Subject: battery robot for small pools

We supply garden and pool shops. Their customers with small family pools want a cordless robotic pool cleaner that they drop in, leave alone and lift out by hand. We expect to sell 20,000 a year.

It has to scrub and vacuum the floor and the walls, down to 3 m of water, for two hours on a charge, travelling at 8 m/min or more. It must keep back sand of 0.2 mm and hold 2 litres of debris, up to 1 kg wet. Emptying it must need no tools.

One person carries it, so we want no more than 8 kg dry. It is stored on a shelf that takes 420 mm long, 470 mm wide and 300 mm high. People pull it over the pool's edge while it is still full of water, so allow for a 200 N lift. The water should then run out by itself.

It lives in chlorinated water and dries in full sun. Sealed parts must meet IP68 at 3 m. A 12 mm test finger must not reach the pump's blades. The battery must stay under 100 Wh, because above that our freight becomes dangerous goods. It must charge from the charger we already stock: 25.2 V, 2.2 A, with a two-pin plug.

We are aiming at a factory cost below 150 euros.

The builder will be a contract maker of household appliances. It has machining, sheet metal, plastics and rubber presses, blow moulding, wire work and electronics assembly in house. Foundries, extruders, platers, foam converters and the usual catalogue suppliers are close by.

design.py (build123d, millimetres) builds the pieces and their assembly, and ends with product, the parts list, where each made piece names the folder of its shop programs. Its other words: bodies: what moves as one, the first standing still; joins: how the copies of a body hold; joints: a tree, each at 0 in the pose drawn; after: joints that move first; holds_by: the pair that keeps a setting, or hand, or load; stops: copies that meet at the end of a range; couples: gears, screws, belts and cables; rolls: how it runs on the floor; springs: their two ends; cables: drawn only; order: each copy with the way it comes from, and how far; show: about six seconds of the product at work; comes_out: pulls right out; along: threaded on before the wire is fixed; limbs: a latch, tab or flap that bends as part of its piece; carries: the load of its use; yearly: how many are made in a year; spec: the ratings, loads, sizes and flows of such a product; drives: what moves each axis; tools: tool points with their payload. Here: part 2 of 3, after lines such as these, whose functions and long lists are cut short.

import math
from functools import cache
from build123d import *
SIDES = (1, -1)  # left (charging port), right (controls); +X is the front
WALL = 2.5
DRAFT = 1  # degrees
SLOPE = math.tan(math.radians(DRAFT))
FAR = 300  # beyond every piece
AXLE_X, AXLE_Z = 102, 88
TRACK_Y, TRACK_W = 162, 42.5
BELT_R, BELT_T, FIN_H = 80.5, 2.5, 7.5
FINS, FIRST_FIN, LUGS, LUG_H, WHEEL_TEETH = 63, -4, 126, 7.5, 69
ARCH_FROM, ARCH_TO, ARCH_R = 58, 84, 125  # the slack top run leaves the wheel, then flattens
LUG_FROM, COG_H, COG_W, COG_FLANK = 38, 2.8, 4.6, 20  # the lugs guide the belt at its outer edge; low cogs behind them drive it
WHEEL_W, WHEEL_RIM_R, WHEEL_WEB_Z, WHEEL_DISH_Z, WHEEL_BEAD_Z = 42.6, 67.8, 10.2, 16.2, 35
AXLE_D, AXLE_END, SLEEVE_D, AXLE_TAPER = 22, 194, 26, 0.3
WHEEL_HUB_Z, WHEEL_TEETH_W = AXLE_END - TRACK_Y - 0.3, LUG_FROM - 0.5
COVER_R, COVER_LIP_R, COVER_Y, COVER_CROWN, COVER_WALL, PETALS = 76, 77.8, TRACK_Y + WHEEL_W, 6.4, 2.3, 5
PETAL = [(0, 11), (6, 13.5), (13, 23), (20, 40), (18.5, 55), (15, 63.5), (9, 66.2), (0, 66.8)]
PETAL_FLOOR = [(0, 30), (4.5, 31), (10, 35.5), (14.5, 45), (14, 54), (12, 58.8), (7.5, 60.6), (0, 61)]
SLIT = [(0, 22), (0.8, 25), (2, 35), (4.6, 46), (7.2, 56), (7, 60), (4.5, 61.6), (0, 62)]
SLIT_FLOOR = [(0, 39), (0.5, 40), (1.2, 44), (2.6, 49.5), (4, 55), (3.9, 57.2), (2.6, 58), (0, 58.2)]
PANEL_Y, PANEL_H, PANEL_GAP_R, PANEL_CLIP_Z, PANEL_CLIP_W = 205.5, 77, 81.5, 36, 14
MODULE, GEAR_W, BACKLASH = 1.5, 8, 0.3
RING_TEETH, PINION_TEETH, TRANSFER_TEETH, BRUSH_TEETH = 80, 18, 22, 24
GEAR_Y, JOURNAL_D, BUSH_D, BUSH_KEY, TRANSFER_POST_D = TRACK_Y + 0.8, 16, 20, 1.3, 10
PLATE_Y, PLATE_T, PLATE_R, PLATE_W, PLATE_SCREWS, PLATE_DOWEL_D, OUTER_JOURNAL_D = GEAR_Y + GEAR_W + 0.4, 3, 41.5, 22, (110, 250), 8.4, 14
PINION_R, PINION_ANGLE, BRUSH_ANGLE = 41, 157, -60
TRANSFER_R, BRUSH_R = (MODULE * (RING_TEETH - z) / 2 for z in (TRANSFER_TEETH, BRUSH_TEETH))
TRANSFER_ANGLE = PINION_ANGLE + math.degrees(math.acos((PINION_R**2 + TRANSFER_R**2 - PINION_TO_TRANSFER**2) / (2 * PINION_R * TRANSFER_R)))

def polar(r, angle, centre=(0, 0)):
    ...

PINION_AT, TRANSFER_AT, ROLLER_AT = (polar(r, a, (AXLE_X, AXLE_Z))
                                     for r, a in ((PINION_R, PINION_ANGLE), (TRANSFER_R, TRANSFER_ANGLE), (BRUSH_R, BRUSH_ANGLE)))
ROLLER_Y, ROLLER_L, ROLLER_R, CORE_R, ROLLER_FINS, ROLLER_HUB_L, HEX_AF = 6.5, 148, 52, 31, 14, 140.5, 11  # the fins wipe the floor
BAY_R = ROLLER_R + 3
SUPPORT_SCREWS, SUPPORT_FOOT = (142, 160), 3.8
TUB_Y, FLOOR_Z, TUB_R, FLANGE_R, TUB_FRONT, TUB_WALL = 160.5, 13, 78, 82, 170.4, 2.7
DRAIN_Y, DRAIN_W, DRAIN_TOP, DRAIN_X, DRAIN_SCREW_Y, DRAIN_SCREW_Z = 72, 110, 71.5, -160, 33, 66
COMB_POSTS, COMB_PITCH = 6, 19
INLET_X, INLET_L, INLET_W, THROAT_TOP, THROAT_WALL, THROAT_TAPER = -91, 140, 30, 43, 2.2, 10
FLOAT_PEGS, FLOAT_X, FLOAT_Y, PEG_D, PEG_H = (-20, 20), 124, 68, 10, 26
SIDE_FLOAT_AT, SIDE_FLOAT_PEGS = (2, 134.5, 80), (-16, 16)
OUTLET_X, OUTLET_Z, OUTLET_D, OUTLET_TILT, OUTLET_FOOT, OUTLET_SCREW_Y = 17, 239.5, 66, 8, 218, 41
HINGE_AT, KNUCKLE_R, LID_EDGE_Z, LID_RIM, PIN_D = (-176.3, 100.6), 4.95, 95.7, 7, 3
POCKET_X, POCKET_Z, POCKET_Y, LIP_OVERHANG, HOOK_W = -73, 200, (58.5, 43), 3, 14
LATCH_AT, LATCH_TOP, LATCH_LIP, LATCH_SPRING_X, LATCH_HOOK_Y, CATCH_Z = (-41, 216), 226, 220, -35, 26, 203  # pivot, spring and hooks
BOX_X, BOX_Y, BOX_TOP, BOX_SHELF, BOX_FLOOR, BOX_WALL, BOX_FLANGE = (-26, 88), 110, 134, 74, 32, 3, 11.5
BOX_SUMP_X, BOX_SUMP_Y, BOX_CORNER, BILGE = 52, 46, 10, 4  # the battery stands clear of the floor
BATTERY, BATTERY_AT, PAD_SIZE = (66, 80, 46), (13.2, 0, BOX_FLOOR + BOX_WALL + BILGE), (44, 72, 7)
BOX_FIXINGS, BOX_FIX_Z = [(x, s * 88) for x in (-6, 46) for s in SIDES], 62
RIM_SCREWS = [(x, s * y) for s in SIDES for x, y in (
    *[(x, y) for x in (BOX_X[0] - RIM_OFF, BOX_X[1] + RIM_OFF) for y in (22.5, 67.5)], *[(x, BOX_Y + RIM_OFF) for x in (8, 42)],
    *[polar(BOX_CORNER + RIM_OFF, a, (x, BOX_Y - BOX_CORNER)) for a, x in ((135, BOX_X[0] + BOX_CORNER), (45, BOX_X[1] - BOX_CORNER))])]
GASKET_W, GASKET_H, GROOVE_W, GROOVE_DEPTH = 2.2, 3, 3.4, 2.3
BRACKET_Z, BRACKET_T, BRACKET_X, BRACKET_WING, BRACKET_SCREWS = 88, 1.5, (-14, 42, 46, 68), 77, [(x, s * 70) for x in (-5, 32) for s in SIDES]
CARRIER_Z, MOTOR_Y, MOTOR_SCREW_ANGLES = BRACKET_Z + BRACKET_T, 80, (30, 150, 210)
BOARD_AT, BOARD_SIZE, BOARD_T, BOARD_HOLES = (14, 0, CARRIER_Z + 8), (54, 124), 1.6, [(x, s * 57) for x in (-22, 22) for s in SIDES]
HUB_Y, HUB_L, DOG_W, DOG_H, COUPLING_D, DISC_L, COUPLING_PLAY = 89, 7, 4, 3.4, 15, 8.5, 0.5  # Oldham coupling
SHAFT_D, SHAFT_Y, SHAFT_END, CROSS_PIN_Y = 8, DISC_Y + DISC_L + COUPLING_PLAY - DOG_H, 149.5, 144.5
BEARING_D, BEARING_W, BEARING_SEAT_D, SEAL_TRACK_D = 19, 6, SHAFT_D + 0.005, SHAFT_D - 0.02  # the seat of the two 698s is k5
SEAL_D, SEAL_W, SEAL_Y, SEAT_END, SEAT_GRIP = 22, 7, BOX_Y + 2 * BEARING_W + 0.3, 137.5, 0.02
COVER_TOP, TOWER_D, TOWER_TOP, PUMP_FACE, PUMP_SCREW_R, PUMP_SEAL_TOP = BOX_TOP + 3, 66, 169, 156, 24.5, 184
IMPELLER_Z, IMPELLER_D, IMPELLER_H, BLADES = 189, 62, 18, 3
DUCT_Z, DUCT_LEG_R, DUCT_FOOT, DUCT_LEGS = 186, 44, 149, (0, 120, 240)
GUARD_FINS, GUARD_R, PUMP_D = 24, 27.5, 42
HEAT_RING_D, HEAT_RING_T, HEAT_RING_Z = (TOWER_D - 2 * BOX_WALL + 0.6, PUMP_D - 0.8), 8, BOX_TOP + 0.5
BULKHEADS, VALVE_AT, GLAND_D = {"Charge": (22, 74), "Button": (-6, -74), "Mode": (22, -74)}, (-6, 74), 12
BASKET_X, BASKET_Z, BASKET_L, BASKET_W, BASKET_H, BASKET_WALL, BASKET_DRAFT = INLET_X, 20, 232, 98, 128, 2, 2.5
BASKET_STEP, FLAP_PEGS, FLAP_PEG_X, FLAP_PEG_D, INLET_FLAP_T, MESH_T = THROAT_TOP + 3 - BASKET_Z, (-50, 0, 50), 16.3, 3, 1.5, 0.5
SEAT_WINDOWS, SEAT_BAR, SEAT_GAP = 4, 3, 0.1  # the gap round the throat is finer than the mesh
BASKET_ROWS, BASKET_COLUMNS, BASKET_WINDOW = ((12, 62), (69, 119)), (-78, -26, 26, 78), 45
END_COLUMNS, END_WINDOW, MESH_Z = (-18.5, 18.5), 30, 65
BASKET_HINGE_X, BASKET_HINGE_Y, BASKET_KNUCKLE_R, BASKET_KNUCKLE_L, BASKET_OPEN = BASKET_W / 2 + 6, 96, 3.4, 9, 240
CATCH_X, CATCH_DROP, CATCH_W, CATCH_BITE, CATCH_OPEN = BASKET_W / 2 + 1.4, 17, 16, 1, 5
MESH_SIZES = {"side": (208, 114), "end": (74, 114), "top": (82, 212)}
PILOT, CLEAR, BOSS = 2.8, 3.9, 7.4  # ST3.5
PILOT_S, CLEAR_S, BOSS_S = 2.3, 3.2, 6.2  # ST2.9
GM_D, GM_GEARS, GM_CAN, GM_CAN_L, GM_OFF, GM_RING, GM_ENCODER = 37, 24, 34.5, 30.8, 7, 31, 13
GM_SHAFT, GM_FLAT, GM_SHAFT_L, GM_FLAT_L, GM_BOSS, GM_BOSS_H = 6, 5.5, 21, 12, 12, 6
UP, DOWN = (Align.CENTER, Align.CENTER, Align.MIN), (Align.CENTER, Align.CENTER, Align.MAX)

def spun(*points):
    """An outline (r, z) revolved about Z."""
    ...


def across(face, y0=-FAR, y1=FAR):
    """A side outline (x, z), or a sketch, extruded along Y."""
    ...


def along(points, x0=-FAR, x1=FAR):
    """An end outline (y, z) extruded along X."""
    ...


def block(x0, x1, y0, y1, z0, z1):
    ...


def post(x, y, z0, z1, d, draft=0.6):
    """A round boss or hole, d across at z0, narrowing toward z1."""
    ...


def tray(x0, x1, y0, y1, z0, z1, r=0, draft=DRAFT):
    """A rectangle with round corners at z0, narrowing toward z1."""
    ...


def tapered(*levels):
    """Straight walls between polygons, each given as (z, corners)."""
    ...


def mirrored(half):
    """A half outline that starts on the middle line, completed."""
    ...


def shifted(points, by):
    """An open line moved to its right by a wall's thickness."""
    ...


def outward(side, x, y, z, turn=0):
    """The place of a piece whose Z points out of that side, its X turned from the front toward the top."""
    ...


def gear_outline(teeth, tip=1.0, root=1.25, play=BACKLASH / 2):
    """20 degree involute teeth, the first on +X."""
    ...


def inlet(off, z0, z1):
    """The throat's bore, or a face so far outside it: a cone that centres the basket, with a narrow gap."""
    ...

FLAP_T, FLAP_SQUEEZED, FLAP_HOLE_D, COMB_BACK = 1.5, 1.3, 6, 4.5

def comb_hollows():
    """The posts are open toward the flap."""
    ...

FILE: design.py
def make_drain_comb():
    """X runs across the robot, Y up from the screws, Z out from the tub."""
    end = (COMB_POSTS - 1) / 2 * COMB_PITCH
    with BuildPart() as comb:
        add(block(-end - 3.5, end + 3.5, -4, 4.6, FLAP_SQUEEZED, 3.8))  # bar that clamps the flap
        add(tray(-36, 36, 2.4, 4.6, 3, 17.5))
        for k in range(COMB_POSTS):
            x = k * COMB_PITCH - end
            back = COMB_BACK if 0 < k < COMB_POSTS - 1 else 0
            add(along([(-30, back), (-5.8, back), (-6.1, 17), (-29.9, 6.5)]) & tray(x - 3.6, x + 3.6, -40, 0, 0, 18))
        for s in SIDES:
            add(block(s * (end - 3), s * (end + 3), -7, -3, FLAP_SQUEEZED, 3.8))
            add(post(s * DRAIN_SCREW_Y, 0, 3, 11, BOSS_S))
            add(post(s * DRAIN_SCREW_Y, 0, FLAP_SQUEEZED, 0, FLAP_HOLE_D - 0.1))  # it stands on the tub, and sets the flap's squeeze
            add(post(s * DRAIN_SCREW_Y, 0, 0, 9.5, PILOT_S + 0.1), mode=Mode.SUBTRACT)
        add([tray(-end, end, -8, -6.3, COMB_BACK, 15.5), tray(-end, end, -17.5, -15.9, COMB_BACK, 11)])  # rails
        add(along([(-30, COMB_BACK), (-24.5, COMB_BACK), (-24.6, 8.84), (-29.93, 6.49)], -end, end))  # strip that joins the posts' feet
        add(comb_hollows(), mode=Mode.SUBTRACT)
    return comb.part


def drain_flap_outline():
    with BuildSketch() as outline:
        with Locations((0, -11.5)):
            RectangleRounded(84, 33, 2)
        with Locations((DRAIN_SCREW_Y, 0), (-DRAIN_SCREW_Y, 0)):
            Circle(FLAP_HOLE_D / 2, mode=Mode.SUBTRACT)
    return outline.sketch


def make_drain_flap():
    with BuildPart() as flap:
        extrude(drain_flap_outline(), amount=FLAP_T)
    return flap.part


def foam_block(length, width, height, pegs):
    """The four floats leave 2.4 N of weight under water, which the pump's 8 N holds on a wall at a friction of 0.3."""
    with BuildPart() as body:
        add(tray(-length / 2, length / 2, -width / 2, width / 2, 0, height, 6))
        for x, y in pegs:
            add(post(x, y, 0, PEG_H + 2, PEG_D - 0.8), mode=Mode.SUBTRACT)
    return body.part


def make_float():
    """These two lift the nose at a wall."""
    return foam_block(33, 67, 80, [(0, y) for y in FLOAT_PEGS])


def make_side_float():
    return foam_block(56, 23, 111, [(x, 0) for x in SIDE_FLOAT_PEGS])


# Tracks and wheels
def track_runs():
    """The belt's outer face from the end of the floor run to the top: arcs (centre, radius, from, to)."""
    bend = polar(BELT_R - ARCH_R, ARCH_FROM, (AXLE_X, 0))
    top_r = polar(ARCH_R, ARCH_TO, bend)[0] / math.cos(math.radians(ARCH_TO))
    return [((AXLE_X, 0), BELT_R, -90, ARCH_FROM), (bend, ARCH_R, ARCH_FROM, ARCH_TO), (polar(ARCH_R - top_r, ARCH_TO, bend), top_r, ARCH_TO, 90)]


TRACK_LENGTH = 2 * (AXLE_X + sum((r - BELT_T / 2) * math.radians(b - a) for _, r, a, b in track_runs()))


def on_track(run):
    """The place so far along the belt, X pointing out of its outer face."""
    run %= TRACK_LENGTH
    way, run = (1, run) if run <= TRACK_LENGTH / 2 else (-1, TRACK_LENGTH - run)
    at, angle, run = (run, -BELT_R), -90, run - AXLE_X
    for centre, r, start, end in track_runs():
        if run > 0:
            angle = start + math.degrees(run / (r - BELT_T / 2))
            at, run = polar(r, angle, centre), run - (r - BELT_T / 2) * math.radians(end - start)
    return Location((way * at[0], at[1], 0), (0, 0, 90 - way * (90 - angle)))


def track_face(off):
    with BuildSketch() as face:
        with BuildLine():
            Line((0, off - BELT_R), (AXLE_X, off - BELT_R))
            for centre, r, start, end in track_runs():
                CenterArc(centre, r - off, start, end - start)
            mirror(about=Plane.YZ)
        make_face()
    return face.sketch


LUG_PITCH = TRACK_LENGTH / LUGS
MESH_LUG = round((AXLE_X + 100) / LUG_PITCH) + 0.5  # a gap between cogs in the middle of the wrap
WHEEL_TURN = -90 + math.degrees((MESH_LUG * LUG_PITCH - AXLE_X) / (BELT_R - BELT_T / 2))


def make_track():
    with BuildPart() as fin:
        with BuildSketch():
            Polygon(*[(h, w) for w, h in mirrored([(0, FIN_H - 0.7), (0.4, FIN_H), (1.05, FIN_H), (2.8, 0), (2.8, -1)])], align=None)
        extrude(amount=TRACK_W)
        add(across([(-2, 0.3), (0, 0.3), (FIN_H - 1.5, 1.5), (FIN_H + 0.5, 3), (FIN_H + 0.5, TRACK_W - 4), (FIN_H - 1.5, TRACK_W - 2),
                    (0, TRACK_W - 0.3), (-2, TRACK_W - 0.3)]), mode=Mode.INTERSECT)
    cog = [(-BELT_T - h, COG_W / 2 - h * math.tan(math.radians(COG_FLANK))) for h in (-0.5, COG_H)]
    with BuildPart() as track:
        with BuildSketch():  # cogs
            add(track_face(0))
            add(track_face(BELT_T), mode=Mode.SUBTRACT)
            with Locations(*[on_track(k * LUG_PITCH) for k in range(LUGS)]):
                Polygon(*cog, *[(h, -w) for h, w in cog[::-1]], align=None)
        extrude(amount=LUG_FROM)
        with BuildSketch(Plane.XY.offset(LUG_FROM)):  # each lug runs past the end of a wheel's tooth
            add(track_face(0))
            add(track_face(BELT_T), mode=Mode.SUBTRACT)
            with Locations(*[on_track((k + 0.5) * LUG_PITCH) for k in range(LUGS)]):
                Polygon((-1.5, 2.7), (-BELT_T - LUG_H, 2.1), (-BELT_T - LUG_H, -2.1), (-1.5, -2.7), align=None)
        extrude(amount=TRACK_W - LUG_FROM)
        with Locations(*[on_track(FIRST_FIN + k * TRACK_LENGTH / FINS) for k in range(FINS)]):
            add(fin.part)
    return track.part


def wheel_teeth(less):
    tip, root = BELT_R - BELT_T + 0.1 - less, BELT_R - BELT_T - LUG_H - 0.2 - less
    corners = ((root, less - 1), (tip, less - 0.8), (tip, 0.8 - less), (root, 1 - less))
    return [polar(r, 360 * k / WHEEL_TEETH + math.degrees(w / r)) for k in range(WHEEL_TEETH) for r, w in corners]


def wheel_web(up):
    """The web's inner face, or a face so far over it: dished to clear the gear plate."""
    return [(0, WHEEL_DISH_Z + up), (53 + up / 2, WHEEL_DISH_Z + up), (58.3 + up / 2, WHEEL_WEB_Z + up)]


def sleeve_r(y):
    """The sleeve's running face tapers like the post under it, and so does the wheel's bore."""
    return SLEEVE_D / 2 - AXLE_TAPER * (y - TUB_Y) / (AXLE_END - TUB_Y)


def make_wheel():
    web, top, dish, r, bead, hub = WHEEL_WEB_Z, WHEEL_WEB_Z + WALL, WHEEL_DISH_Z, WHEEL_RIM_R, WHEEL_BEAD_Z, SLEEVE_D / 2 + 2.6
    ring_r, rim_r = MODULE * (RING_TEETH / 2 + 1.25) + 2.4, BELT_R - BELT_T - LUG_H - 0.45
    bore = lambda z: (sleeve_r(TRACK_Y + z) + 0.12, z)
    with BuildPart() as wheel:
        add(tapered((0, wheel_teeth(0.18)), (WHEEL_TEETH_W / 2, wheel_teeth(0)), (WHEEL_TEETH_W, wheel_teeth(0.18))))
        add(spun((0, WHEEL_TEETH_W), (rim_r, WHEEL_TEETH_W), (rim_r - 0.05, WHEEL_W), (0, WHEEL_W)))  # plain under the track's lugs
        add(spun(*wheel_web(WALL), (r - 0.1, top), (r + 0.15, bead - 0.8), (r - 0.42, bead), (r - 0.42, bead + 0.4), (r + 0.05, bead + 2.5),
                 (r + 0.12, WHEEL_W + 1), (0, WHEEL_W + 1)), mode=Mode.SUBTRACT)  # with the bead that holds the cover
        with PolarLocations(0, 10):  # ribs
            add(tray(hub - 1, r + 1, -0.85, 0.85, top - 0.5, dish + 10, draft=0.6))
        add(spun((0, -1), (r + 0.2, -1), (r, web), *wheel_web(0)[::-1]), mode=Mode.SUBTRACT)
        with BuildSketch(Plane.XY.offset(web)):  # ring gear
            Circle(ring_r)
            add(gear_outline(RING_TEETH, 1.25, 0.88, -BACKLASH / 2), mode=Mode.SUBTRACT)
        extrude(amount=-GEAR_W, dir=(0, 0, 1))
        with PolarLocations(43, 10, 18):  # drain holes
            Cylinder(7, 2 * (dish + WALL) + 1, mode=Mode.SUBTRACT)
        add(spun((0, 1.5), (hub, 1.5), (hub + 0.15, dish), (hub + 0.15, dish + WALL), (hub - 0.2, WHEEL_HUB_Z), (0, WHEEL_HUB_Z)))
        add(spun((0, 0), (hub - 0.5, 0), bore(2), bore(WHEEL_HUB_Z), (0, WHEEL_HUB_Z)), mode=Mode.SUBTRACT)
    return wheel.part


def make_wheel_sleeve():
    length, flange, bore = AXLE_END - TUB_Y, SLEEVE_D / 2 + 3.5, AXLE_D / 2 + 0.11
    with BuildPart() as sleeve:
        add(spun((bore, 0), (flange, 0), (flange, 2.7), (sleeve_r(TUB_Y + 2.7), 2.7), (sleeve_r(AXLE_END - 0.6), length - 0.6),
                 (sleeve_r(AXLE_END) - 0.5, length), (bore - AXLE_TAPER, length)))
    return sleeve.part


def make_wheel_disc():
    with BuildPart() as disc:
        add(spun((2.3, 0), (17, 0), (17, 2), (16.5, 2.5), (2.3, 2.5)))
        add(spun((7, 0), (7.2, -1.6), (8.4, -1.6), (8.7, 0)))  # pilot in the axle post
        with PolarLocations(0, 4):  # keyed on the post's ribs, so that the wheel can't undo the screw
            add(tray(6, 10, -0.9, 0.9, -1.7, 0), mode=Mode.SUBTRACT)
    return disc.part


def dimple(rim, floor, depth, off):
    levels = []
    for z, grow in ((COVER_CROWN + 0.3 - off, 0), (COVER_CROWN - depth - off, 1)):
        half = floor if grow else rim
        points = [Vector(v, u, z) for u, v in half + [(-u, v) for u, v in half[-2:0:-1]]]
        levels.append(Wire(Edge.make_spline(points, periodic=True, parameters=list(range(len(points) + 1)))))
    return Solid.make_loft(levels, ruled=True)


def cover_groove():
    """Cores out the cover's rim."""
    return spun((WHEEL_RIM_R + 0.2, 0), (COVER_R - 2.3, 0), (COVER_R - 4, 2.3), (WHEEL_RIM_R + 0.3, 3.2))


COVER_BEAD_Z, COVER_CLIP_W, COVER_SKIRT = WHEEL_BEAD_Z - WHEEL_W - 0.85, 20, 5


def make_wheel_cover():
    skirt, bead = WHEEL_RIM_R - 0.5, COVER_BEAD_Z
    with BuildPart() as hollow:
        add(spun((0, -12), (skirt - 1.75, -12), (skirt - 1.95, COVER_CROWN - COVER_WALL - 0.5), (0, COVER_CROWN - COVER_WALL)))
        with PolarLocations(0, PETALS):
            add(dimple(PETAL, PETAL_FLOOR, 4.5, COVER_WALL), mode=Mode.SUBTRACT)
        with PolarLocations(0, PETALS, 180 / PETALS):
            add(dimple(SLIT, SLIT_FLOOR, 2.6, COVER_WALL), mode=Mode.SUBTRACT)
    with BuildPart() as cover:
        with BuildSketch(Plane.XZ):
            with BuildLine():
                Polyline((COVER_R - 0.4, 1.4), (COVER_LIP_R - 0.03, 1.4), (COVER_LIP_R, 0), (skirt + 0.35, 0),
                         (skirt - 0.4, -COVER_SKIRT), (0, -COVER_SKIRT), (0, COVER_CROWN))  # skirt
                TangentArc((0, COVER_CROWN), (COVER_R - 8, COVER_CROWN - 0.6), tangent=(1, 0))
                Bezier((COVER_R - 8, COVER_CROWN - 0.6), (COVER_R - 1.5, COVER_CROWN - 0.8), (COVER_R - 0.4, 1.4))
            make_face()
        revolve(axis=Axis.Z)
        # Two clips with sloping catches: a pull of 50 N on the lip frees the cover
        add(spun((0, 0), (skirt + 1, 0), (skirt + 1, -6), (0, -6)) & tray(-FAR, FAR, -COVER_CLIP_W / 2 - 2, COVER_CLIP_W / 2 + 2, 0, -6, draft=-1),
            mode=Mode.SUBTRACT)
        add(spun((0, 0), (skirt - 0.05, 0), (skirt - 0.12, bead + 1), (skirt + 0.58, bead), (skirt + 0.57, bead - 0.5), (skirt - 0.6, bead - 2.6),
                 (0, bead - 2.6)) & tray(-FAR, FAR, -COVER_CLIP_W / 2, COVER_CLIP_W / 2, 0, -12))
        with PolarLocations(0, PETALS):
            add(dimple(PETAL, PETAL_FLOOR, 4.5, 0), mode=Mode.SUBTRACT)
        with PolarLocations(0, PETALS, 180 / PETALS):
            add(dimple(SLIT, SLIT_FLOOR, 2.6, 0), mode=Mode.SUBTRACT)
        add([hollow.part, cover_groove()], mode=Mode.SUBTRACT)
    return cover.part


def waisted(z0, z1, height, r0, r1, centre=AXLE_X, draft=DRAFT):
    """A plate between two round cut-outs, whose radius runs from r0 at z0 to r1 at z1."""
    with BuildPart() as plate:
        add(tray(-72, 72, -height, height, z0, z1, draft=draft))
        with Locations((centre, 0), (-centre, 0)):
            add(spun((0, z0), (r0, z0), (r1, z1), (0, z1)), mode=Mode.SUBTRACT)
    return plate.part


PANEL_SKIRT = BELT_R - BELT_T - LUG_H - 2  # clear of the lugs of a taut track, below and above


def make_side_panel():
    foot, r = TUB_Y - PANEL_Y, PANEL_GAP_R
    hollow = PANEL_SKIRT - 2.3
    with BuildPart() as panel:
        add(waisted(0, 3, PANEL_H, r, r + 0.1))
        add(waisted(3, 5.4, PANEL_H - 0.1, 119, 123, 137, 35))  # raised field
        add(waisted(0, -14, PANEL_SKIRT, r, r + 0.25))  # skirt inside the track
        add([waisted(-14, 0.6, hollow, r + 2.1, r + 2.35), waisted(0.6, 3, hollow - 0.3, 122, 125.5, 137, 25)], mode=Mode.SUBTRACT)
        add(spun((6.1, foot), (7.6, foot), (8, 3.2), (5.7, 3.2)))  # socket on the tub's spigot
        for s in SIDES:  # clips through the tub's wall
            y, hook = PANEL_CLIP_Z, foot - 3.5
            blade = [(y - 0.9, 3.2), (y - 0.4, hook - 4), (y + 0.9, hook - 4), (y + 1.8, hook - 0.4), (y + 1.8, hook), (y + 1.05, hook),
                     (y + 1.05, foot + 0.3), (y + 1.8, foot + 0.3), (y + 2.25, 3.2)]
            add(along([(s * a, b) for a, b in blade]) & tray(-PANEL_CLIP_W / 2 - 0.2, PANEL_CLIP_W / 2 + 0.2, -60, 60, 3.3, hook - 5, draft=0.55))
            add(tray(-0.9, 0.9, s * 6.8, s * (y + 0.6), 3.1, foot + 15, draft=0.5))  # web that stiffens the clip
    return panel.part


def spur_gear(teeth, hub_r):
    """Teeth on a rim, cored from the outer side down to a web."""
    rim = MODULE * (teeth / 2 - 1.25) - 2.2
    with BuildPart() as gear:
        extrude(gear_outline(teeth), amount=GEAR_W, dir=(0, 0, 1))
        add(spun((hub_r + 0.1, WALL), (rim - 0.1, WALL), (rim, GEAR_W), (hub_r, GEAR_W)), mode=Mode.SUBTRACT)
    return gear.part


def make_drive_pinion():
    """It runs in the tub's bush and in the gear plate, either side of its teeth."""
    end, r, outer, tip = CROSS_PIN_Y - 5 - GEAR_Y, JOURNAL_D / 2, OUTER_JOURNAL_D / 2, PLATE_Y + PLATE_T + 0.5 - GEAR_Y
    with BuildPart() as pinion:
        add(spur_gear(PINION_TEETH, outer + 0.05))
        add(spun((0, end), (r - 0.8, end), (r - 0.22, end + 0.6), (r, 0), (outer + 0.05, 0), (outer + 0.05, GEAR_W), (outer, tip - 0.5),
                 (outer - 0.5, tip), (0, tip)))
        add(spun((0, end), (5, end), (4.6, end + 0.5), (4.5, end + 12), (4.6, end + 12), (4.85, tip), (0, tip)), mode=Mode.SUBTRACT)
        add(tray(-10, 10, -2.1, 2.1, end, end + 7.5), mode=Mode.SUBTRACT)  # fork over the cross pin; box and tub may be 0.5 out of line
    return pinion.part


def plate_holes():
    """Place and diameter, from the front axle."""
    return [(polar(PINION_R, PINION_ANGLE), OUTER_JOURNAL_D + 0.3), (polar(TRANSFER_R, TRANSFER_ANGLE), PLATE_DOWEL_D + 0.1),
            *[(polar(PLATE_R, angle), CLEAR_S) for angle in PLATE_SCREWS]]


def make_gear_plate():
    """The pinion's outer bearing; it keeps all three gears off the wheel."""
    with BuildPart() as plate:
        with BuildSketch():
            with BuildLine(mode=Mode.PRIVATE) as middle:
                CenterArc((0, 0), PLATE_R, PLATE_SCREWS[0], 360 + BRUSH_ANGLE - PLATE_SCREWS[0])
            SlotArc(middle.edge(), PLATE_W)
            for at, d in plate_holes():
                with Locations(at):
                    Circle(d / 2, mode=Mode.SUBTRACT)
        extrude(amount=PLATE_T, dir=(0, 0, 1))
    return plate.part


def make_transfer_gear():
    bore = TRANSFER_POST_D / 2 + 0.15
    with BuildPart() as gear:
        add(spur_gear(TRANSFER_TEETH, bore + 2.2))
        add(post(0, 0, 0, TUB_Y + 0.3 - GEAR_Y, 2 * bore + 4.4))
        add(spun((0, -3), (bore + 1, -3), (bore + 0.05, -2), (bore - 0.05, GEAR_W), (0, GEAR_W)), mode=Mode.SUBTRACT)
    return gear.part


def hexagon(af):
    return [polar(af / math.sqrt(3), 60 * k) for k in range(6)]


def make_brush_gear():
    shoulder, r = ROLLER_Y + ROLLER_HUB_L + 0.4 - GEAR_Y, JOURNAL_D / 2
    with BuildPart() as gear:
        add(spur_gear(BRUSH_TEETH, 7.6))
        add(spun((0, shoulder), (r - 0.6, shoulder), (r - 0.13, shoulder + 0.5), (r, 0), (0, 0)))
        add(tapered((shoulder, hexagon(HEX_AF)), (shoulder - 17, hexagon(HEX_AF - 0.32)), (shoulder - 18, hexagon(HEX_AF - 1.6))))
        add(spun((0, shoulder - 18), (2.9, shoulder - 18), (3.1, shoulder + 2), (5.1, shoulder + 3), (5.4, GEAR_W), (0, GEAR_W)), mode=Mode.SUBTRACT)
    return gear.part


def make_gear_bush():
    """Keyed in the tub's wall, and kept there by its gear."""
    r, bore = BUSH_D / 2, JOURNAL_D / 2 + 0.1
    with BuildPart() as bush:
        add(spun((bore + 0.4, 2), (r + 2, 2), (r + 2, 0), (r, 0), (r, -3), (r - 0.12, -10), (r - 0.6, -10.5), (bore + 0.11, -10.5), (bore, 1.6)))
        add(tray(-r - BUSH_KEY, 1 - r, -1.5, 1.5, 0, -3))
    return bush.part


def make_roller_core():
    mid, r, hub = ROLLER_L / 2, CORE_R, ROLLER_HUB_L
    with BuildPart() as core:
        add(spun((r - 0.85, 0), (r, mid), (r - 0.85, ROLLER_L), (r - 2.25, ROLLER_L), (r - 3.15, mid + 1.2), (9, mid + 1.2), (8.25, hub), (0, hub),
                 (0, 0), (7.2, 0), (8, mid - 1.2), (r - 3.15, mid - 1.2), (r - 2.25, 0)))
        with PolarLocations(0, 3):
            add([tray(7, r - 1, -1.2, 1.2, mid, 20, draft=0.5), tray(7.5, r - 1, -1.2, 1.2, mid, ROLLER_L - 20, draft=0.5)])
        with PolarLocations(0, ROLLER_FINS // 2, 360 / ROLLER_FINS):  # ribs that bite into the brush
            add([tray(r - 2, r + 0.4, -1, 1, mid, z, draft=0.55) for z in (20, ROLLER_L - 20)])
        with PolarLocations(17, 3, 60):
            Cylinder(5, 2 * ROLLER_L, mode=Mode.SUBTRACT)  # water runs through
        add(spun((0, 0), (5.9, 0), (5.5, 0.5), (4.85, mid - 1.2), (0, mid - 1.2)), mode=Mode.SUBTRACT)  # runs on the centre support
        add(tapered((hub, hexagon(HEX_AF + 0.2)), (mid + 1.2, hexagon(HEX_AF - 1))), mode=Mode.SUBTRACT)
    return core.part


def make_roller_brush():
    with BuildPart() as brush:
        with BuildSketch():
            Circle(CORE_R + 2)
            with PolarLocations(0, ROLLER_FINS):
                Polygon((CORE_R, -1.2), (ROLLER_R, -0.6), (ROLLER_R, 0.6), (CORE_R, 1.2), align=None)
            Circle(CORE_R - 0.9, mode=Mode.SUBTRACT)
        extrude(amount=ROLLER_L)
    return brush.part


def support_holes():
    return [Pos(x - ROLLER_AT[0], BAY_R, 0) * Rot(90, 0, 0) * post(0, 0, -1, SUPPORT_FOOT + 1, CLEAR, 0) for x in SUPPORT_SCREWS]


def make_roller_support():
    rise, end = BAY_R, SUPPORT_SCREWS[-1] - ROLLER_AT[0] + 6
    with BuildPart() as support:
        with BuildSketch():
            Circle(12)
            Polygon((-12, 0), (12, 0), (15, rise), (0, rise), align=None)
        extrude(amount=1.5, both=True)
        for s in SIDES:
            add(tray(0, end, rise - SUPPORT_FOOT, rise, 0, s * 5.8, draft=0.6))  # foot
            add(tray(8, 10.4, 7, rise - 1, 0, s * 5.5))
            add(spun((0, 0), (6.9, 0), (6.8, s * (ROLLER_Y - 0.4)), (5.35, s * (ROLLER_Y - 0.4)), (5.2, s * 19), (4.6, s * 20), (0, s * 20)))
            add(spun((0, 0), (2.9, 0), (3.1, s * 20), (0, s * 20)), mode=Mode.SUBTRACT)
        add(support_holes(), mode=Mode.SUBTRACT)
    return support.part


# Dry box
def box_plan(grow, z0, z1, draft=0):
    return tray(BOX_X[0] - grow, BOX_X[1] + grow, -BOX_Y - grow, BOX_Y + grow, z0, z1, BOX_CORNER + grow, draft)


@cache
def box_form(off):
    with BuildPart() as form:
        add(box_plan(-off, BOX_TOP, BOX_SHELF + off, DRAFT))
        add(across(shifted([(100, 113.5), (49, 60.5)], off) + [(110, 60)]), mode=Mode.SUBTRACT)  # clears the roller bay
        add(tray(BOX_X[0] + (BOX_TOP - BOX_SHELF - 4) * SLOPE + off, BOX_SUMP_X - off, off - BOX_SUMP_Y, BOX_SUMP_Y - off, BOX_SHELF + 4,
                 BOX_FLOOR + off, 8 - off))  # battery well
    return form.part


def drive_boss():
    """Seat of two 698 bearings and two 8 x 22 x 7 seals."""
    return spun((0, -2), (13.6, -2), (13.3, SEAT_END - BOX_Y), (0, SEAT_END - BOX_Y))


def drive_bore(stock=0):
    """The bearings pass clear of the seals' seat. With stock for boring, it has draft."""
    step, end, inner, outer = SEAL_Y - BOX_Y, SEAT_END - BOX_Y, (BEARING_D - SEAT_GRIP) / 2, (SEAL_D - SEAT_GRIP) / 2
    return spun((0, -5), (7, -5), (7.1, -0.5), (8.3, -0.4), (8.3, 0), (inner - stock, 0), (inner - stock / 2, step - 0.6), (inner + 0.3, step),
                (outer - stock, step), (outer - stock / 2, end - 0.9), (outer + 0.4, end), (0, end))


def make_motor_box(stock=0):
    with BuildPart() as box:
        add(box_form(0))
        add(box_plan(BOX_FLANGE, BOX_TOP, BOX_TOP - 4, DRAFT))
        with Locations(*[outward(s, PINION_AT[0], BOX_Y, PINION_AT[1]) for s in SIDES]):
            add(drive_boss())
        add(box_form(BOX_WALL), mode=Mode.SUBTRACT)
        with Locations(*[outward(s, PINION_AT[0], BOX_Y, PINION_AT[1]) for s in SIDES]):
            add(drive_bore(stock), mode=Mode.SUBTRACT)
        add(box_plan(1 + GROOVE_W / 2, BOX_TOP, BOX_TOP - GROOVE_DEPTH) - box_plan(1 - GROOVE_W / 2, BOX_TOP,
            BOX_TOP - GROOVE_DEPTH), mode=Mode.SUBTRACT)
        for x, y in RIM_SCREWS:
            add(post(x, y, BOX_TOP - 3, BOX_TOP - 12, BOSS))
            add(post(x, y, BOX_TOP, BOX_TOP - 12, PILOT + 0.12), mode=Mode.SUBTRACT)
        for x, y in BOX_FIXINGS:
            add(post(x, y, BOX_SHELF + 1, BOX_FIX_Z, BOSS + 0.3))
            add(post(x, y, BOX_FIX_Z, BOX_SHELF + 0.3, PILOT + 0.12), mode=Mode.SUBTRACT)
        for x, y in BRACKET_SCREWS:
            add(post(x, y, BOX_SHELF + 2, BRACKET_Z, BOSS + 0.2))
            add(post(x, y, BRACKET_Z, BOX_SHELF + 2.5, PILOT + 0.12), mode=Mode.SUBTRACT)
        (x, _, z), (length, width, height) = BATTERY_AT, BATTERY
        floor = z - BILGE - 0.5
        for s in SIDES:  # ribs that carry and locate the battery
            add(tray(x + s * 12 - 1, x + s * 12 + 1, 5 - width / 2, width / 2 - 5, floor, z))
            for k in SIDES:
                add(tray(x + k * 18 - 1.1, x + k * 18 + 1.1, s * (width / 2 + 0.02), s * (BOX_SUMP_Y - 1.5), floor, z + height / 2, draft=0.5))
                add(tray(x + s * (length / 2 + 0.02), x + s * (length / 2 + 3), k * 22 - 1.1, k * 22 + 1.1, floor, z + height / 2, draft=0.5))
    return box.part


def make_box_gasket():
    with BuildPart() as gasket:
        add(box_plan(1 + GASKET_W / 2, 0, GASKET_H))
        add(box_plan(1 - GASKET_W / 2, 0, GASKET_H), mode=Mode.SUBTRACT)
    return gasket.part


PUMP_SCREWS = [polar(PUMP_SCREW_R, 45 + 90 * k, (OUTLET_X, 0)) for k in range(4)]
DUCT_SCREWS = [polar(DUCT_LEG_R, a, (OUTLET_X, 0)) for a in DUCT_LEGS]


def tower(off):
    return post(OUTLET_X, 0, BOX_TOP, TOWER_TOP - off, TOWER_D - 2 * off, DRAFT)

def make_box_cover():
    with BuildPart() as cover:
        add(box_plan(BOX_FLANGE, BOX_TOP, COVER_TOP, DRAFT))
        add(box_plan(-BOX_WALL - 0.3, BOX_TOP, BOX_TOP - 2.5) - box_plan(-BOX_WALL - 2.1, BOX_TOP, BOX_TOP - 2.5))  # pilot
        for y in (-95, -54, -18, 18, 54, 95):  # ribs against 3 m of water
            add(tray(BOX_X[0], BOX_X[1], y - 1, y + 1, COVER_TOP - 0.5, COVER_TOP + 8))
        add(tray(73, 75, -BOX_Y + 5, BOX_Y - 5, COVER_TOP - 0.5, COVER_TOP + 7))
        add([tower(0), post(OUTLET_X, 0, TOWER_TOP - 1, PUMP_SEAL_TOP, 21.6)])
        add(tower(BOX_WALL), mode=Mode.SUBTRACT)
        with Locations((OUTLET_X, 0)):  # two 6 x 16 x 7 seals
            add(spun((0, TOWER_TOP - 4), (3.6, TOWER_TOP - 4), (3.6, TOWER_TOP), (7.98, TOWER_TOP), (7.98, PUMP_SEAL_TOP - 0.9), (8.4, PUMP_SEAL_TOP),
                     (0, PUMP_SEAL_TOP)), mode=Mode.SUBTRACT)
            add(spun((11.07, PUMP_FACE), (12.8, PUMP_FACE), (12.95, TOWER_TOP - 2), (10.96, TOWER_TOP - 2)))  # pilot for the motor's spigot
            with PolarLocations(0, GUARD_FINS):  # they keep fingers and leaves out of the bell mouth
                add(tray(GUARD_R, TOWER_D / 2 - 0.7, -1, 1, TOWER_TOP - 0.5, DUCT_Z - 0.3, draft=0.8))
        for x, y in PUMP_SCREWS:
            add(post(x, y, TOWER_TOP - 2, PUMP_FACE, BOSS_S))
            add(post(x, y, PUMP_FACE, TOWER_TOP - 2.5, PILOT_S + 0.12), mode=Mode.SUBTRACT)
        for x, y in DUCT_SCREWS:
            add(post(x, y, COVER_TOP - 1, DUCT_FOOT, BOSS))
            add(post(x, y, DUCT_FOOT, COVER_TOP - 0.3, PILOT + 0.12), mode=Mode.SUBTRACT)
        add([post(x, y, BOX_TOP, COVER_TOP, CLEAR, 0) for x, y in RIM_SCREWS] + [post(x, y, BOX_TOP, COVER_TOP, GLAND_D + 0.2, 0)
            for x, y in (*BULKHEADS.values(), VALVE_AT)], mode=Mode.SUBTRACT)
    return cover.part


def make_heat_ring():
    """Ceramic-filled silicone, 2 W/m K, squeezed between the pump motor and the tower that the pool cools: 9 W drop 16 K in the rings and about 30 K in the wall."""
    with BuildPart() as ring:
        with BuildSketch():
            Circle(HEAT_RING_D[0] / 2)
            Circle(HEAT_RING_D[1] / 2, mode=Mode.SUBTRACT)
        extrude(amount=HEAT_RING_T)
    return ring.part


BRACKET_TOP, BRACKET_BEND = 131, 1.5
BRACKET_EAR = [(BRACKET_X[2], 93), (BRACKET_X[3], 93), (82.5, 107), (82.5, BRACKET_TOP), (BRACKET_X[2], BRACKET_TOP)]
MOTOR_SCREWS = [polar(GM_RING / 2, a, (PINION_AT[0], PINION_AT[1] + GM_OFF)) for a in MOTOR_SCREW_ANGLES]
EAR_HOLES = [(*PINION_AT, GM_BOSS + 0.4), *[(x, z, 3.4) for x, z in MOTOR_SCREWS]]
BRACKET_NOTCH, BRACKET_WINDOW = MOTOR_Y - 6, (BATTERY_AT[0] + BATTERY[0] / 2 + 1.3, BATTERY[1] / 2 + 3)  # the battery lifts out through it


def make_motor_bracket():
    (x0, x1, x2, x3), flat = BRACKET_X, MOTOR_Y - BRACKET_BEND
    half = [BRACKET_WINDOW, (x0, BRACKET_WINDOW[1]), (x0, BRACKET_WING), (x1, BRACKET_WING), (x1, BRACKET_NOTCH), (x2, BRACKET_NOTCH), (x2, flat),
            (x3, flat)]
    with BuildPart() as bracket:
        with BuildSketch(Plane.XY.offset(BRACKET_Z)) as base:
            Polygon(*[(x, -y) for x, y in half], *half[::-1], align=None)
            fillet(base.vertices().filter_by(lambda v: abs(v.Y) < flat - 0.1), 1)
            with Locations(*BRACKET_SCREWS):
                Circle(CLEAR / 2, mode=Mode.SUBTRACT)
        extrude(amount=BRACKET_T, dir=(0, 0, 1))
        with BuildSketch(Plane.YZ.offset(x2)):
            for s in SIDES:
                with Locations((s * flat, BRACKET_Z + BRACKET_T + BRACKET_BEND)):
                    with BuildSketch(mode=Mode.PRIVATE) as bend:
                        Circle(BRACKET_BEND + BRACKET_T)
                        Circle(BRACKET_BEND, mode=Mode.SUBTRACT)
                        Rectangle(5, 5, align=(Align.MIN if s > 0 else Align.MAX, Align.MAX), mode=Mode.INTERSECT)
                    add(bend.sketch)
        extrude(amount=x3 - x2, dir=(1, 0, 0))
        with BuildSketch(mode=Mode.PRIVATE) as ear:
            Polygon((x2, BRACKET_Z + BRACKET_T + BRACKET_BEND), (x3, BRACKET_Z + BRACKET_T + BRACKET_BEND), *BRACKET_EAR[1:], align=None)
            fillet(ear.vertices().filter_by(lambda v: v.Y > 100), 2)
            for x, z, d in EAR_HOLES:
                with Locations((x, z)):
                    Circle(d / 2, mode=Mode.SUBTRACT)
        add([across(ear.sketch, MOTOR_Y, MOTOR_Y + BRACKET_T), across(ear.sketch, -MOTOR_Y - BRACKET_T, -MOTOR_Y)])
    return bracket.part


def make_board_carrier():
    """It bridges the bracket's window and holds the battery down; four screws free it with the board."""
    x0, x1 = BRACKET_X[:2]
    with BuildPart() as carrier:
        with BuildSketch():
            with Locations(((x0 + x1) / 2, 0)):
                RectangleRounded(x1 - x0, 2 * BRACKET_WING, 3)
            with Locations(*BRACKET_SCREWS):
                Circle(CLEAR / 2, mode=Mode.SUBTRACT)
            with Locations(*[(BOARD_AT[0] + x, y) for x, y in BOARD_HOLES]):
                Circle(2.1, mode=Mode.SUBTRACT)  # for M3 self-clinching stand-offs
        extrude(amount=BRACKET_T)
    return carrier.part


def hub_bore(off=0):
    """For the gear motor's 6 mm D shaft."""
    top, r, flat = HUB_L + DOG_H, GM_SHAFT / 2 + 0.02 + off, GM_FLAT - GM_SHAFT / 2 + 0.02 + off
    return spun((0, 0), (r + 0.5, 0), (r + 0.1, 0.4), (r, top), (0, top)) - along([(flat + 0.1, 0), (6, 0), (6, top), (flat, top)], -5, 5)


def make_coupling_hub():
    r = COUPLING_D / 2 - 1
    with BuildPart() as hub:
        add(post(0, 0, 0, HUB_L + DOG_H, 2 * r, 1.5))
        add([along([(s * DOG_W / 2, HUB_L), (s * 9, HUB_L), (s * 9, HUB_L + 4), (s * (DOG_W / 2 - 0.07), HUB_L + 4)]) for s in SIDES],
            mode=Mode.SUBTRACT)  # two dogs remain
        add(hub_bore(), mode=Mode.SUBTRACT)
    return hub.part


def disc_slots():
    """Inner and outer, square to each other, with a lead-in."""
    slot = lambda face, way: [(y, face + way * z) for y, z in mirrored([(DOG_W / 2 + 0.08, DOG_H), (DOG_W / 2 + 0.1, 0.5), (DOG_W / 2 + 0.6, 0)])]
    return along(slot(0, 1), -10, 10), across(slot(DISC_L, -1), -10, 10)


def make_coupling_disc():
    """It slides on the hub's dogs and the shaft's tongue, so motor and bearings may be 0.8 out of line."""
    r, bore = COUPLING_D / 2, GM_SHAFT / 2 + 0.8
    with BuildPart() as disc:
        add(spun((bore + 0.04, 0), (r - 0.05, 0), (r, DISC_L / 2), (r - 0.05, DISC_L), (bore + 0.04, DISC_L), (bore, DISC_L / 2)))
        add(disc_slots(), mode=Mode.SUBTRACT)
    return disc.part


SHAFT_HEAD_D = 11


def make_output_shaft():
    r, seat, end = SEAL_TRACK_D / 2, BOX_Y - SHAFT_Y, SHAFT_END - SHAFT_Y
    with BuildPart() as shaft:
        add(spun((0, 0), (SHAFT_HEAD_D / 2, 0), (SHAFT_HEAD_D / 2, seat), (BEARING_SEAT_D / 2, seat), (BEARING_SEAT_D / 2, seat + 2 * BEARING_W),
                 (r, seat + 2 * BEARING_W), (r, end - 1.8), (r - 0.7, end), (0, end)))
        add([block(s * DOG_W / 2, s * 9, -9, 9, 0, DOG_H) for s in SIDES], mode=Mode.SUBTRACT)  # tongue for the coupling
        with Locations(Location((0, 0, CROSS_PIN_Y - SHAFT_Y), (0, 90, 0))):
            Cylinder(PIN_D / 2, 10, mode=Mode.SUBTRACT)
    return shaft.part


def make_battery_pad():
    with BuildPart() as pad:
        with BuildSketch():
            RectangleRounded(*PAD_SIZE[:2], 4)
        extrude(amount=PAD_SIZE[2])
    return pad.part


def make_controller_board():
    with BuildPart() as board:
        with BuildSketch():
            Rectangle(*BOARD_SIZE)
            with Locations(*BOARD_HOLES):
                Circle(1.6, mode=Mode.SUBTRACT)
            with Locations((CONNECTORS["J1"][1], CONNECTORS["J1"][2] + 0.55)):
                with GridLocations(3.96, 0, 3, 1):  # pins of the JST VH socket
                    Circle(0.85, mode=Mode.SUBTRACT)
        extrude(amount=BOARD_T)
    return board.part


# Pump
BLADE_SWEEP, BLADE_RISE, HUB_R = 58, 7.7, 11  # at 2700 rpm: 0.095 N m, 8 N of thrust, 250 l/min, four fifths of it by the basket
BLADE_CAMBER, BLADE_ROOT_T, BLADE_TIP_T, BLADE_EDGE = 0.6, 2.6, 1.5, 0.8


def helicoid(r0, r1, a0, a1, under, over):
    """A slice of the blades' cambered screw surface; under and over give its two faces' heights from radius, share of the chord and its height."""
    sections = []
    for k in range(13):
        a = a0 + (a1 - a0) * (1 - math.cos(math.pi * k / 12)) / 2
        u = 1 - a / BLADE_SWEEP  # 0 at the leading edge
        z = IMPELLER_H / 2 + BLADE_RISE * (u - 0.5) - 4 * BLADE_CAMBER * u * (1 - u)
        sections.append(Wire.make_polygon([(*polar(r, a), f(r, u, z)) for r, f in ((r0, under), (r1, under), (r1, over), (r0, over))]))
    return Solid.make_loft(sections)


def blade_half(r, u):
    """Half a blade's thickness: a round nose, thickest at a third of the chord, and a fine tail."""
    thickest = BLADE_ROOT_T + (BLADE_TIP_T - BLADE_ROOT_T) * (r - HUB_R) / (IMPELLER_D / 2 - HUB_R)
    return (BLADE_EDGE + (thickest - BLADE_EDGE) * 1.5 * math.sqrt(3 * u) * (1 - u)) / 2


def make_impeller():
    """It turns anticlockwise, seen from the outlet."""
    with BuildPart() as impeller:
        add(spun((0, 0), (HUB_R - 0.16, 0), (HUB_R, IMPELLER_H / 2), (HUB_R - 0.16, IMPELLER_H), (0, IMPELLER_H)))
        with PolarLocations(0, BLADES):
            add(helicoid(HUB_R - 1, IMPELLER_D / 2, 0, BLADE_SWEEP, lambda r, u, z: z - blade_half(r, u), lambda r, u, z: z + blade_half(r, u)))
        add(spun((5, 0), (HUB_R - 2, 0), (HUB_R - 2.3, IMPELLER_H - WALL), (5.3, IMPELLER_H - WALL)), mode=Mode.SUBTRACT)
        add(post(0, 0, 0, IMPELLER_H - WALL, 6.33, 0.55) - along([(2.65, 3), (4, 3), (4, 16), (2.51, 16)], -4,
            4), mode=Mode.SUBTRACT)  # for the 6 mm D shaft
        Cylinder(1.7, 2 * IMPELLER_H, mode=Mode.SUBTRACT)
    return impeller.part


def make_pump_duct():
    r, top, foot = IMPELLER_D / 2 + 1, OUTLET_FOOT - 0.3 - DUCT_Z, DUCT_FOOT - DUCT_Z
    with BuildPart() as duct:
        add(spun((r - 0.1, top), (r + 0.2, 3), (r + 1, 1), (r + 3, 0), (r + 7, 0), (r + 7, 2.4), (r + 4, 2.6),
                 (r + 2.6, 4), (r + 2.2, top)))  # bell mouth
        with PolarLocations(DUCT_LEG_R, len(DUCT_LEGS)):
            add(post(0, 0, 2.3, foot - 1.5, 13, 0.7))
            add(spun((0, 2.4), (4.5, 2.4), (4.05, foot + WALL), (CLEAR / 2, foot + WALL), (CLEAR / 2, foot), (BOSS / 2 + 0.05, foot),
                     (BOSS / 2 + 0.45, foot - 1.5), (0, foot - 1.5)), mode=Mode.SUBTRACT)
    return duct.part


# Filter basket
def basket_form(off):
    with BuildPart() as form:
        add(tray(off - BASKET_W / 2, BASKET_W / 2 - off, off - BASKET_L / 2, BASKET_L / 2 - off, BASKET_H, off, 10 - off, BASKET_DRAFT))
        recess = inlet(THROAT_WALL + SEAT_GAP + off, BASKET_Z, BASKET_Z + BASKET_STEP - BASKET_WALL + off)  # sits over the tub's throat
        add(Pos(-BASKET_X, 0, -BASKET_Z) * recess, mode=Mode.SUBTRACT)
    return form.part


def basket_wall(size, z, off=0):
    return size / 2 - off - (BASKET_H - z) * math.tan(math.radians(BASKET_DRAFT))


def basket_windows(axis, s, reach=0):
    """The windows of the wall toward that way."""
    size, columns, width = {"X": (BASKET_W, BASKET_COLUMNS, BASKET_WINDOW), "Y": (BASKET_L, END_COLUMNS, END_WINDOW)}[axis]
    out = []
    for z0, z1 in BASKET_ROWS:
        line = [(s * basket_wall(size, z0, 3), z0), (s * (size / 2 + 1 + reach), z0), (s * (size / 2 + 1 + reach), z1),
                (s * basket_wall(size, z1, 3), z1)]
        out += [(across if axis == "X" else along)(line, c - width / 2, c + width / 2) for c in columns]
    return out


def basket_knuckle(s, y, z, foot, d):
    """An eye on the hinge of the basket's lid, at height z and from y outward, on a web that ends in the points of foot."""
    at, r = (BASKET_HINGE_X, z), BASKET_KNUCKLE_R
    with BuildSketch() as eye:
        Polygon(*foot, align=None)
        with Locations(at):
            Circle(r)
            Circle(d / 2, mode=Mode.SUBTRACT)
    ends = [(s * (y + a), z + h) for a, h in ((0.15, -14), (0, 0), (0.15, 14), (BASKET_KNUCKLE_L - 0.15, 14), (BASKET_KNUCKLE_L, 0),
                                               (BASKET_KNUCKLE_L - 0.15, -14))]
    return across(eye.sketch) & along(ends)


def make_basket():
    pitch, rim, hinge_x = (INLET_L - 4 + SEAT_BAR) / SEAT_WINDOWS, BASKET_W / 2, BASKET_HINGE_X
    with BuildPart() as basket:
        add(basket_form(0))
        add(basket_form(BASKET_WALL), mode=Mode.SUBTRACT)
        add([w for axis in "XY" for s in SIDES for w in basket_windows(axis, s)], mode=Mode.SUBTRACT)
        with BuildSketch(Plane.XY.offset(BASKET_STEP - 5)):  # bars between these bear the flap when the robot is lifted out full
            with GridLocations(0, pitch, 1, SEAT_WINDOWS):
                RectangleRounded(INLET_W - 4, pitch - SEAT_BAR, 3)
        extrude(amount=6, mode=Mode.SUBTRACT)
        for y in FLAP_PEGS:
            add(post(FLAP_PEG_X, y, BASKET_STEP - 0.5, BASKET_STEP + INLET_FLAP_T + WALL, FLAP_PEG_D))
        web = [(rim - 1, BASKET_H), (rim - 1, BASKET_H - 3), (hinge_x, BASKET_H - 3), (hinge_x, BASKET_H)]
        add([basket_knuckle(s, BASKET_HINGE_Y, BASKET_H, web, PIN_D) for s in SIDES])
        add(tray(-CATCH_X - 0.15, 1.5 - rim, -2, 2, BASKET_H, BASKET_H - CATCH_DROP, draft=0.5))  # nose for the lid's catch
    return basket.part


GRIP_L, GRIP_H, GRIP_T = 92, 34, 3.2


def grip(off):
    arch = shifted([(-GRIP_L / 2 - 6, -1), (-GRIP_L / 2 + 12, GRIP_H), (GRIP_L / 2 - 12, GRIP_H), (GRIP_L / 2 + 6, -1)], off)
    return along(arch) & tray(-4.8, 4.8, -FAR, FAR, 0, GRIP_H + 1)


CATCH_FACE, CATCH_TAB = -CATCH_DROP - 0.2, (CATCH_X + 7.3, -CATCH_DROP - 9)


def catch_width(grow=0):
    return tray(-FAR, FAR, -CATCH_W / 2 - grow, CATCH_W / 2 + grow, 0, CATCH_TAB[1] - 2, draft=0.6)


def catch_window():
    """Through the basket lid, over the barb."""
    return tray(-CATCH_X - 0.7, 1.3 - CATCH_X, -CATCH_W / 2 - 0.3, CATCH_W / 2 + 0.3, BASKET_WALL + 0.1, CATCH_FACE, draft=0.5)


def make_basket_lid():
    """It is hinged in front; a fingertip under the tab at the rear frees it with 9 N, and lifts it."""
    x, y, top = BASKET_W / 2, BASKET_L / 2, BASKET_WALL
    with BuildPart() as lid:
        add(tray(-x - 2, x + 2, -y - 2, y + 2, 0, top, 11))
        add(tray(2.4 - x, x - 2.4, 2.4 - y, y - 2.4, 0, -3, 7.6, 6) - tray(4.2 - x, x - 4.2, 4.2 - y, y - 4.2, 0, -3, 5.8, 0))  # pilot
        add([block(s * 9, s * 37, c - BASKET_WINDOW / 2, c + BASKET_WINDOW / 2, 0, 3) for s in SIDES for c in BASKET_COLUMNS], mode=Mode.SUBTRACT)
        add(grip(0))
        add(grip(GRIP_T), mode=Mode.SUBTRACT)
        for s in SIDES:  # ribs from the grip's feet to hinge and catch; the low ones beside the grip leave 25 for the fingers
            add([tray(5 - x, x - 5, s * (GRIP_L / 2 + 4), s * (GRIP_L / 2 + 5.6), top - 0.5, top + 7),
                 tray(s * (x - 6), s * (x - 4.4), 14 - y, y - 14, top - 0.5, top + 7),
                 tray(s * 6.6, s * 8.2, 14 - y, y - 14, top - 0.5, top + 4)])
        web = [(x, 0), (BASKET_HINGE_X, 0), polar(BASKET_KNUCKLE_R, 100, (BASKET_HINGE_X, 0)), (x, top)]
        add([basket_knuckle(s, BASKET_HINGE_Y - BASKET_KNUCKLE_L - 0.25, 0, web, PIN_D + 0.24) for s in SIDES])
        barb, (tip, low) = CATCH_X - CATCH_BITE, CATCH_TAB
        arm = [(barb, 0), (barb, CATCH_FACE - 0.6), (tip - 1.7, low - 1.2), (tip, low), (CATCH_X + 2.8, CATCH_FACE), (CATCH_X + 2.6, top),
               (barb, top)]
        add(across([(-a, z) for a, z in arm]) & catch_width())
        add(tray(-CATCH_X - 2.62, 3 - x, -CATCH_W / 2 - 5, CATCH_W / 2 + 5, 0, top, draft=0.6))  # the arm's root
        add(catch_window(), mode=Mode.SUBTRACT)
    return lid.part


def mesh_panel(which):
    """Polyester cloth, 180 micron."""
    with BuildPart() as mesh:
        with BuildSketch():
            RectangleRounded(*MESH_SIZES[which], 3)
        extrude(amount=MESH_T)
    return mesh.part


def make_side_mesh():
    return mesh_panel("side")


def make_end_mesh():
    return mesh_panel("end")


def make_top_mesh():
    return mesh_panel("top")


def inlet_flap_outline():
    with BuildSketch() as outline:
        with Locations((2, 0)):
            RectangleRounded(39, INLET_L + 4, 4)
        with Locations(*[(FLAP_PEG_X, y) for y in FLAP_PEGS]):
            Circle(FLAP_PEG_D / 2, mode=Mode.SUBTRACT)
    return outline.sketch


def make_inlet_flap():
    with BuildPart() as flap:
        extrude(inlet_flap_outline(), amount=INLET_FLAP_T)
    return flap.part


def make_flap_bar():
    """It clamps the hinged edge of the inlet flap."""
    with BuildPart() as bar:
        add(tray(-3.3, 3.3, -INLET_L / 2 + 5, INLET_L / 2 - 5, 0, WALL, 2))
        with Locations(*[(0, y) for y in FLAP_PEGS]):
            Cylinder(FLAP_PEG_D / 2 + 0.02, 3 * WALL, mode=Mode.SUBTRACT)
    return bar.part


LATCH_PIN_L, LATCH_PIN_KNURL = 2 * (POCKET_Y[0] + WALL), 3


def make_latch_pin():
    """Its end is knurled, and holds in the lid."""
    r = PIN_D / 2
    with BuildPart() as pin:
        add(spun((0, 0), (r - 0.3, 0), (r, 0.3), (r, LATCH_PIN_L - 0.3), (r - 0.3, LATCH_PIN_L), (0, LATCH_PIN_L)))
    return pin.part


SPRING_D, SPRING_WIRE, SPRING_COILS, SPRING_L, SPRING_FREE = 6, 0.8, 16, LATCH_TOP - 2.2 - POCKET_Z, 30.5  # 11 N; 4 to 5 N at the lip


def make_latch_spring():
    with BuildPart() as spring:
        Cylinder(SPRING_D / 2, SPRING_L, align=UP)
        Cylinder(SPRING_D / 2 - SPRING_WIRE, SPRING_L, align=UP, mode=Mode.SUBTRACT)
    return spring.part


# Bought parts
def pan_screw(d, length, head, high, point):
    with BuildPart() as screw:
        add(spun((0, -length), (d / 2 - point / 2, -length), (d / 2, point - length), (d / 2, 0), (head / 2, 0), (head / 2, high * 0.55),
                 (head * 0.34, high), (0, high)))
        with Locations((0, 0, high)):
            Box(head * 0.55, d * 0.2, high * 1.2, mode=Mode.SUBTRACT)
            Box(d * 0.2, head * 0.55, high * 1.2, mode=Mode.SUBTRACT)
    return screw.part


def make_housing_screw():
    return pan_screw(3.5, 13, 6.6, 2.9, 2.8)


def make_long_screw():
    return pan_screw(3.5, 25, 6.6, 2.9, 2.8)


def make_small_screw():
    return pan_screw(2.9, 9.5, 5.5, 2.4, 2.3)


def make_axle_screw():
    return pan_screw(4.2, 16, 8, 3.5, 3.4)


def make_motor_screw():
    return pan_screw(3, 4, 5.6, 2.4, 0.35)


def make_machine_screw():
    return pan_screw(3, 6, 5.6, 2.4, 0.35)


def make_impeller_screw():
    return pan_screw(3, 8, 5.6, 2.4, 0.35)


def grooved_pin(length, z0, z1):
    r, ridge = PIN_D / 2, PIN_D / 2 + 0.04  # the ridges beside its three grooves are a plain band from z0 to z1
    return spun((0, 0), (r - 0.3, 0), (r, 0.3), (r, z0), (ridge, z0 + 0.5), (ridge, z1 - 0.5), (r, z1), (r, length - 0.3), (r - 0.3, length),
                (0, length))


def make_hinge_pin():
    return grooved_pin(18, 9, 17.5)


def make_cross_pin():
    return grooved_pin(14, 4.5, 9.5)


def make_standoff():
    return spun((1.5, 0), (2.1, 0), (2.1, 8), (1.5, 8))


def make_bearing_inner():
    return spun((SHAFT_D / 2, 0), (5.75, 0), (5.75, BEARING_W), (SHAFT_D / 2, BEARING_W))


def make_bearing_outer():
    r, w = BEARING_D / 2, BEARING_W
    return spun((5.8, 0.3), (8.4, 0.3), (8.4, 0), (r, 0), (r, w), (8.4, w), (8.4, w - 0.3), (5.8, w - 0.3))


def lip_seal(d, outer, w=SEAL_W):
    r, h = d / 2, (outer - d) / 2
    ring = [(0.93, 0), (1, 0.1), (1, 0.9), (0.93, 1), (0.76, 1), (0.72, 0.95), (0.72, 0.28)]
    lip = [(0.3, 0.28), (0.25, 0.42), (0.3, 0.56), (0.41, 0.66), (0.36, 0.88), (0.3, 0.95), (0.23, 0.95), (0, 0.72), (0.205, 0.28), (0.22, 0)]
    return spun(*[(r + a * h, b * w) for a, b in ring], *[(r + a * w, b * w) for a, b in lip])


def make_drive_seal():
    return lip_seal(SHAFT_D, SEAL_D)


def make_pump_seal():
    return lip_seal(6, 16)


def make_gear_motor():
    end = -GM_GEARS - GM_CAN_L
    with BuildPart() as motor:
        with Locations((0, -GM_OFF, 0)):
            Cylinder(GM_D / 2, GM_GEARS, align=DOWN)
            Cylinder(GM_CAN / 2, -end, align=DOWN)
            with PolarLocations(GM_RING / 2, 6, 30):
                Cylinder(1.5, 6, mode=Mode.SUBTRACT)
        Cylinder(GM_BOSS / 2, GM_BOSS_H, align=UP)
        Cylinder(GM_SHAFT / 2 + 0.03, 2 * GM_BOSS_H, mode=Mode.SUBTRACT)
        with Locations((0, -GM_OFF, end)):
            Cylinder(7, GM_ENCODER, align=DOWN)  # encoder: magnet, board and six-way plug
            with Locations((0, 0, -2.5)):
                Cylinder(GM_CAN / 2 - 1, 1.6, align=DOWN)
                with Locations((0, -11, 0)):
                    Box(15, 6, 7, align=DOWN)
    return motor.part


def make_gear_motor_shaft():
    with BuildPart() as shaft:
        add(spun((0, 0.1 - GM_BOSS_H), (GM_SHAFT / 2, 0.1 - GM_BOSS_H), (GM_SHAFT / 2, GM_SHAFT_L - 0.5),
                 (GM_SHAFT / 2 - 0.5, GM_SHAFT_L), (0, GM_SHAFT_L)))
        add(block(-4, 4, GM_FLAT - GM_SHAFT / 2, 4, GM_SHAFT_L - GM_FLAT_L, GM_SHAFT_L), mode=Mode.SUBTRACT)
    return shaft.part


PUMP_L, PUMP_SHAFT_L = 50, IMPELLER_Z + IMPELLER_H - WALL - PUMP_FACE


def make_pump_motor():
    with BuildPart() as motor:
        with BuildSketch():
            Circle(28.5)
            Rectangle(44, 44, mode=Mode.INTERSECT)
            with PolarLocations(PUMP_SCREW_R, 4, 45):
                Circle(CLEAR_S / 2, mode=Mode.SUBTRACT)
        extrude(amount=-2.5)
        add(spun((0, -PUMP_L), (PUMP_D / 2 - 1.5, -PUMP_L), (PUMP_D / 2, 1.5 - PUMP_L), (PUMP_D / 2, 0), (11, 0), (11, 2), (0, 2)))
        add(spun((0, -46), (3.03, -46), (3.03, -38), (10.3, -38), (10.3, -8), (3.03, -8), (3.03, 2), (0, 2)), mode=Mode.SUBTRACT)
    return motor.part


def make_pump_rotor():
    with BuildPart() as rotor:
        add(spun((0, -45.9), (3, -45.9), (3, -37.9), (10, -37.9), (10, -8.1), (3, -8.1), (3, PUMP_SHAFT_L - 0.6), (2.6, PUMP_SHAFT_L),
                 (1.5, PUMP_SHAFT_L), (1.5, PUMP_SHAFT_L - 8), (0, PUMP_SHAFT_L - 8)))
        add(block(-4, 4, 2.5, 4, PUMP_SHAFT_L - 13, PUMP_SHAFT_L), mode=Mode.SUBTRACT)
    return rotor.part
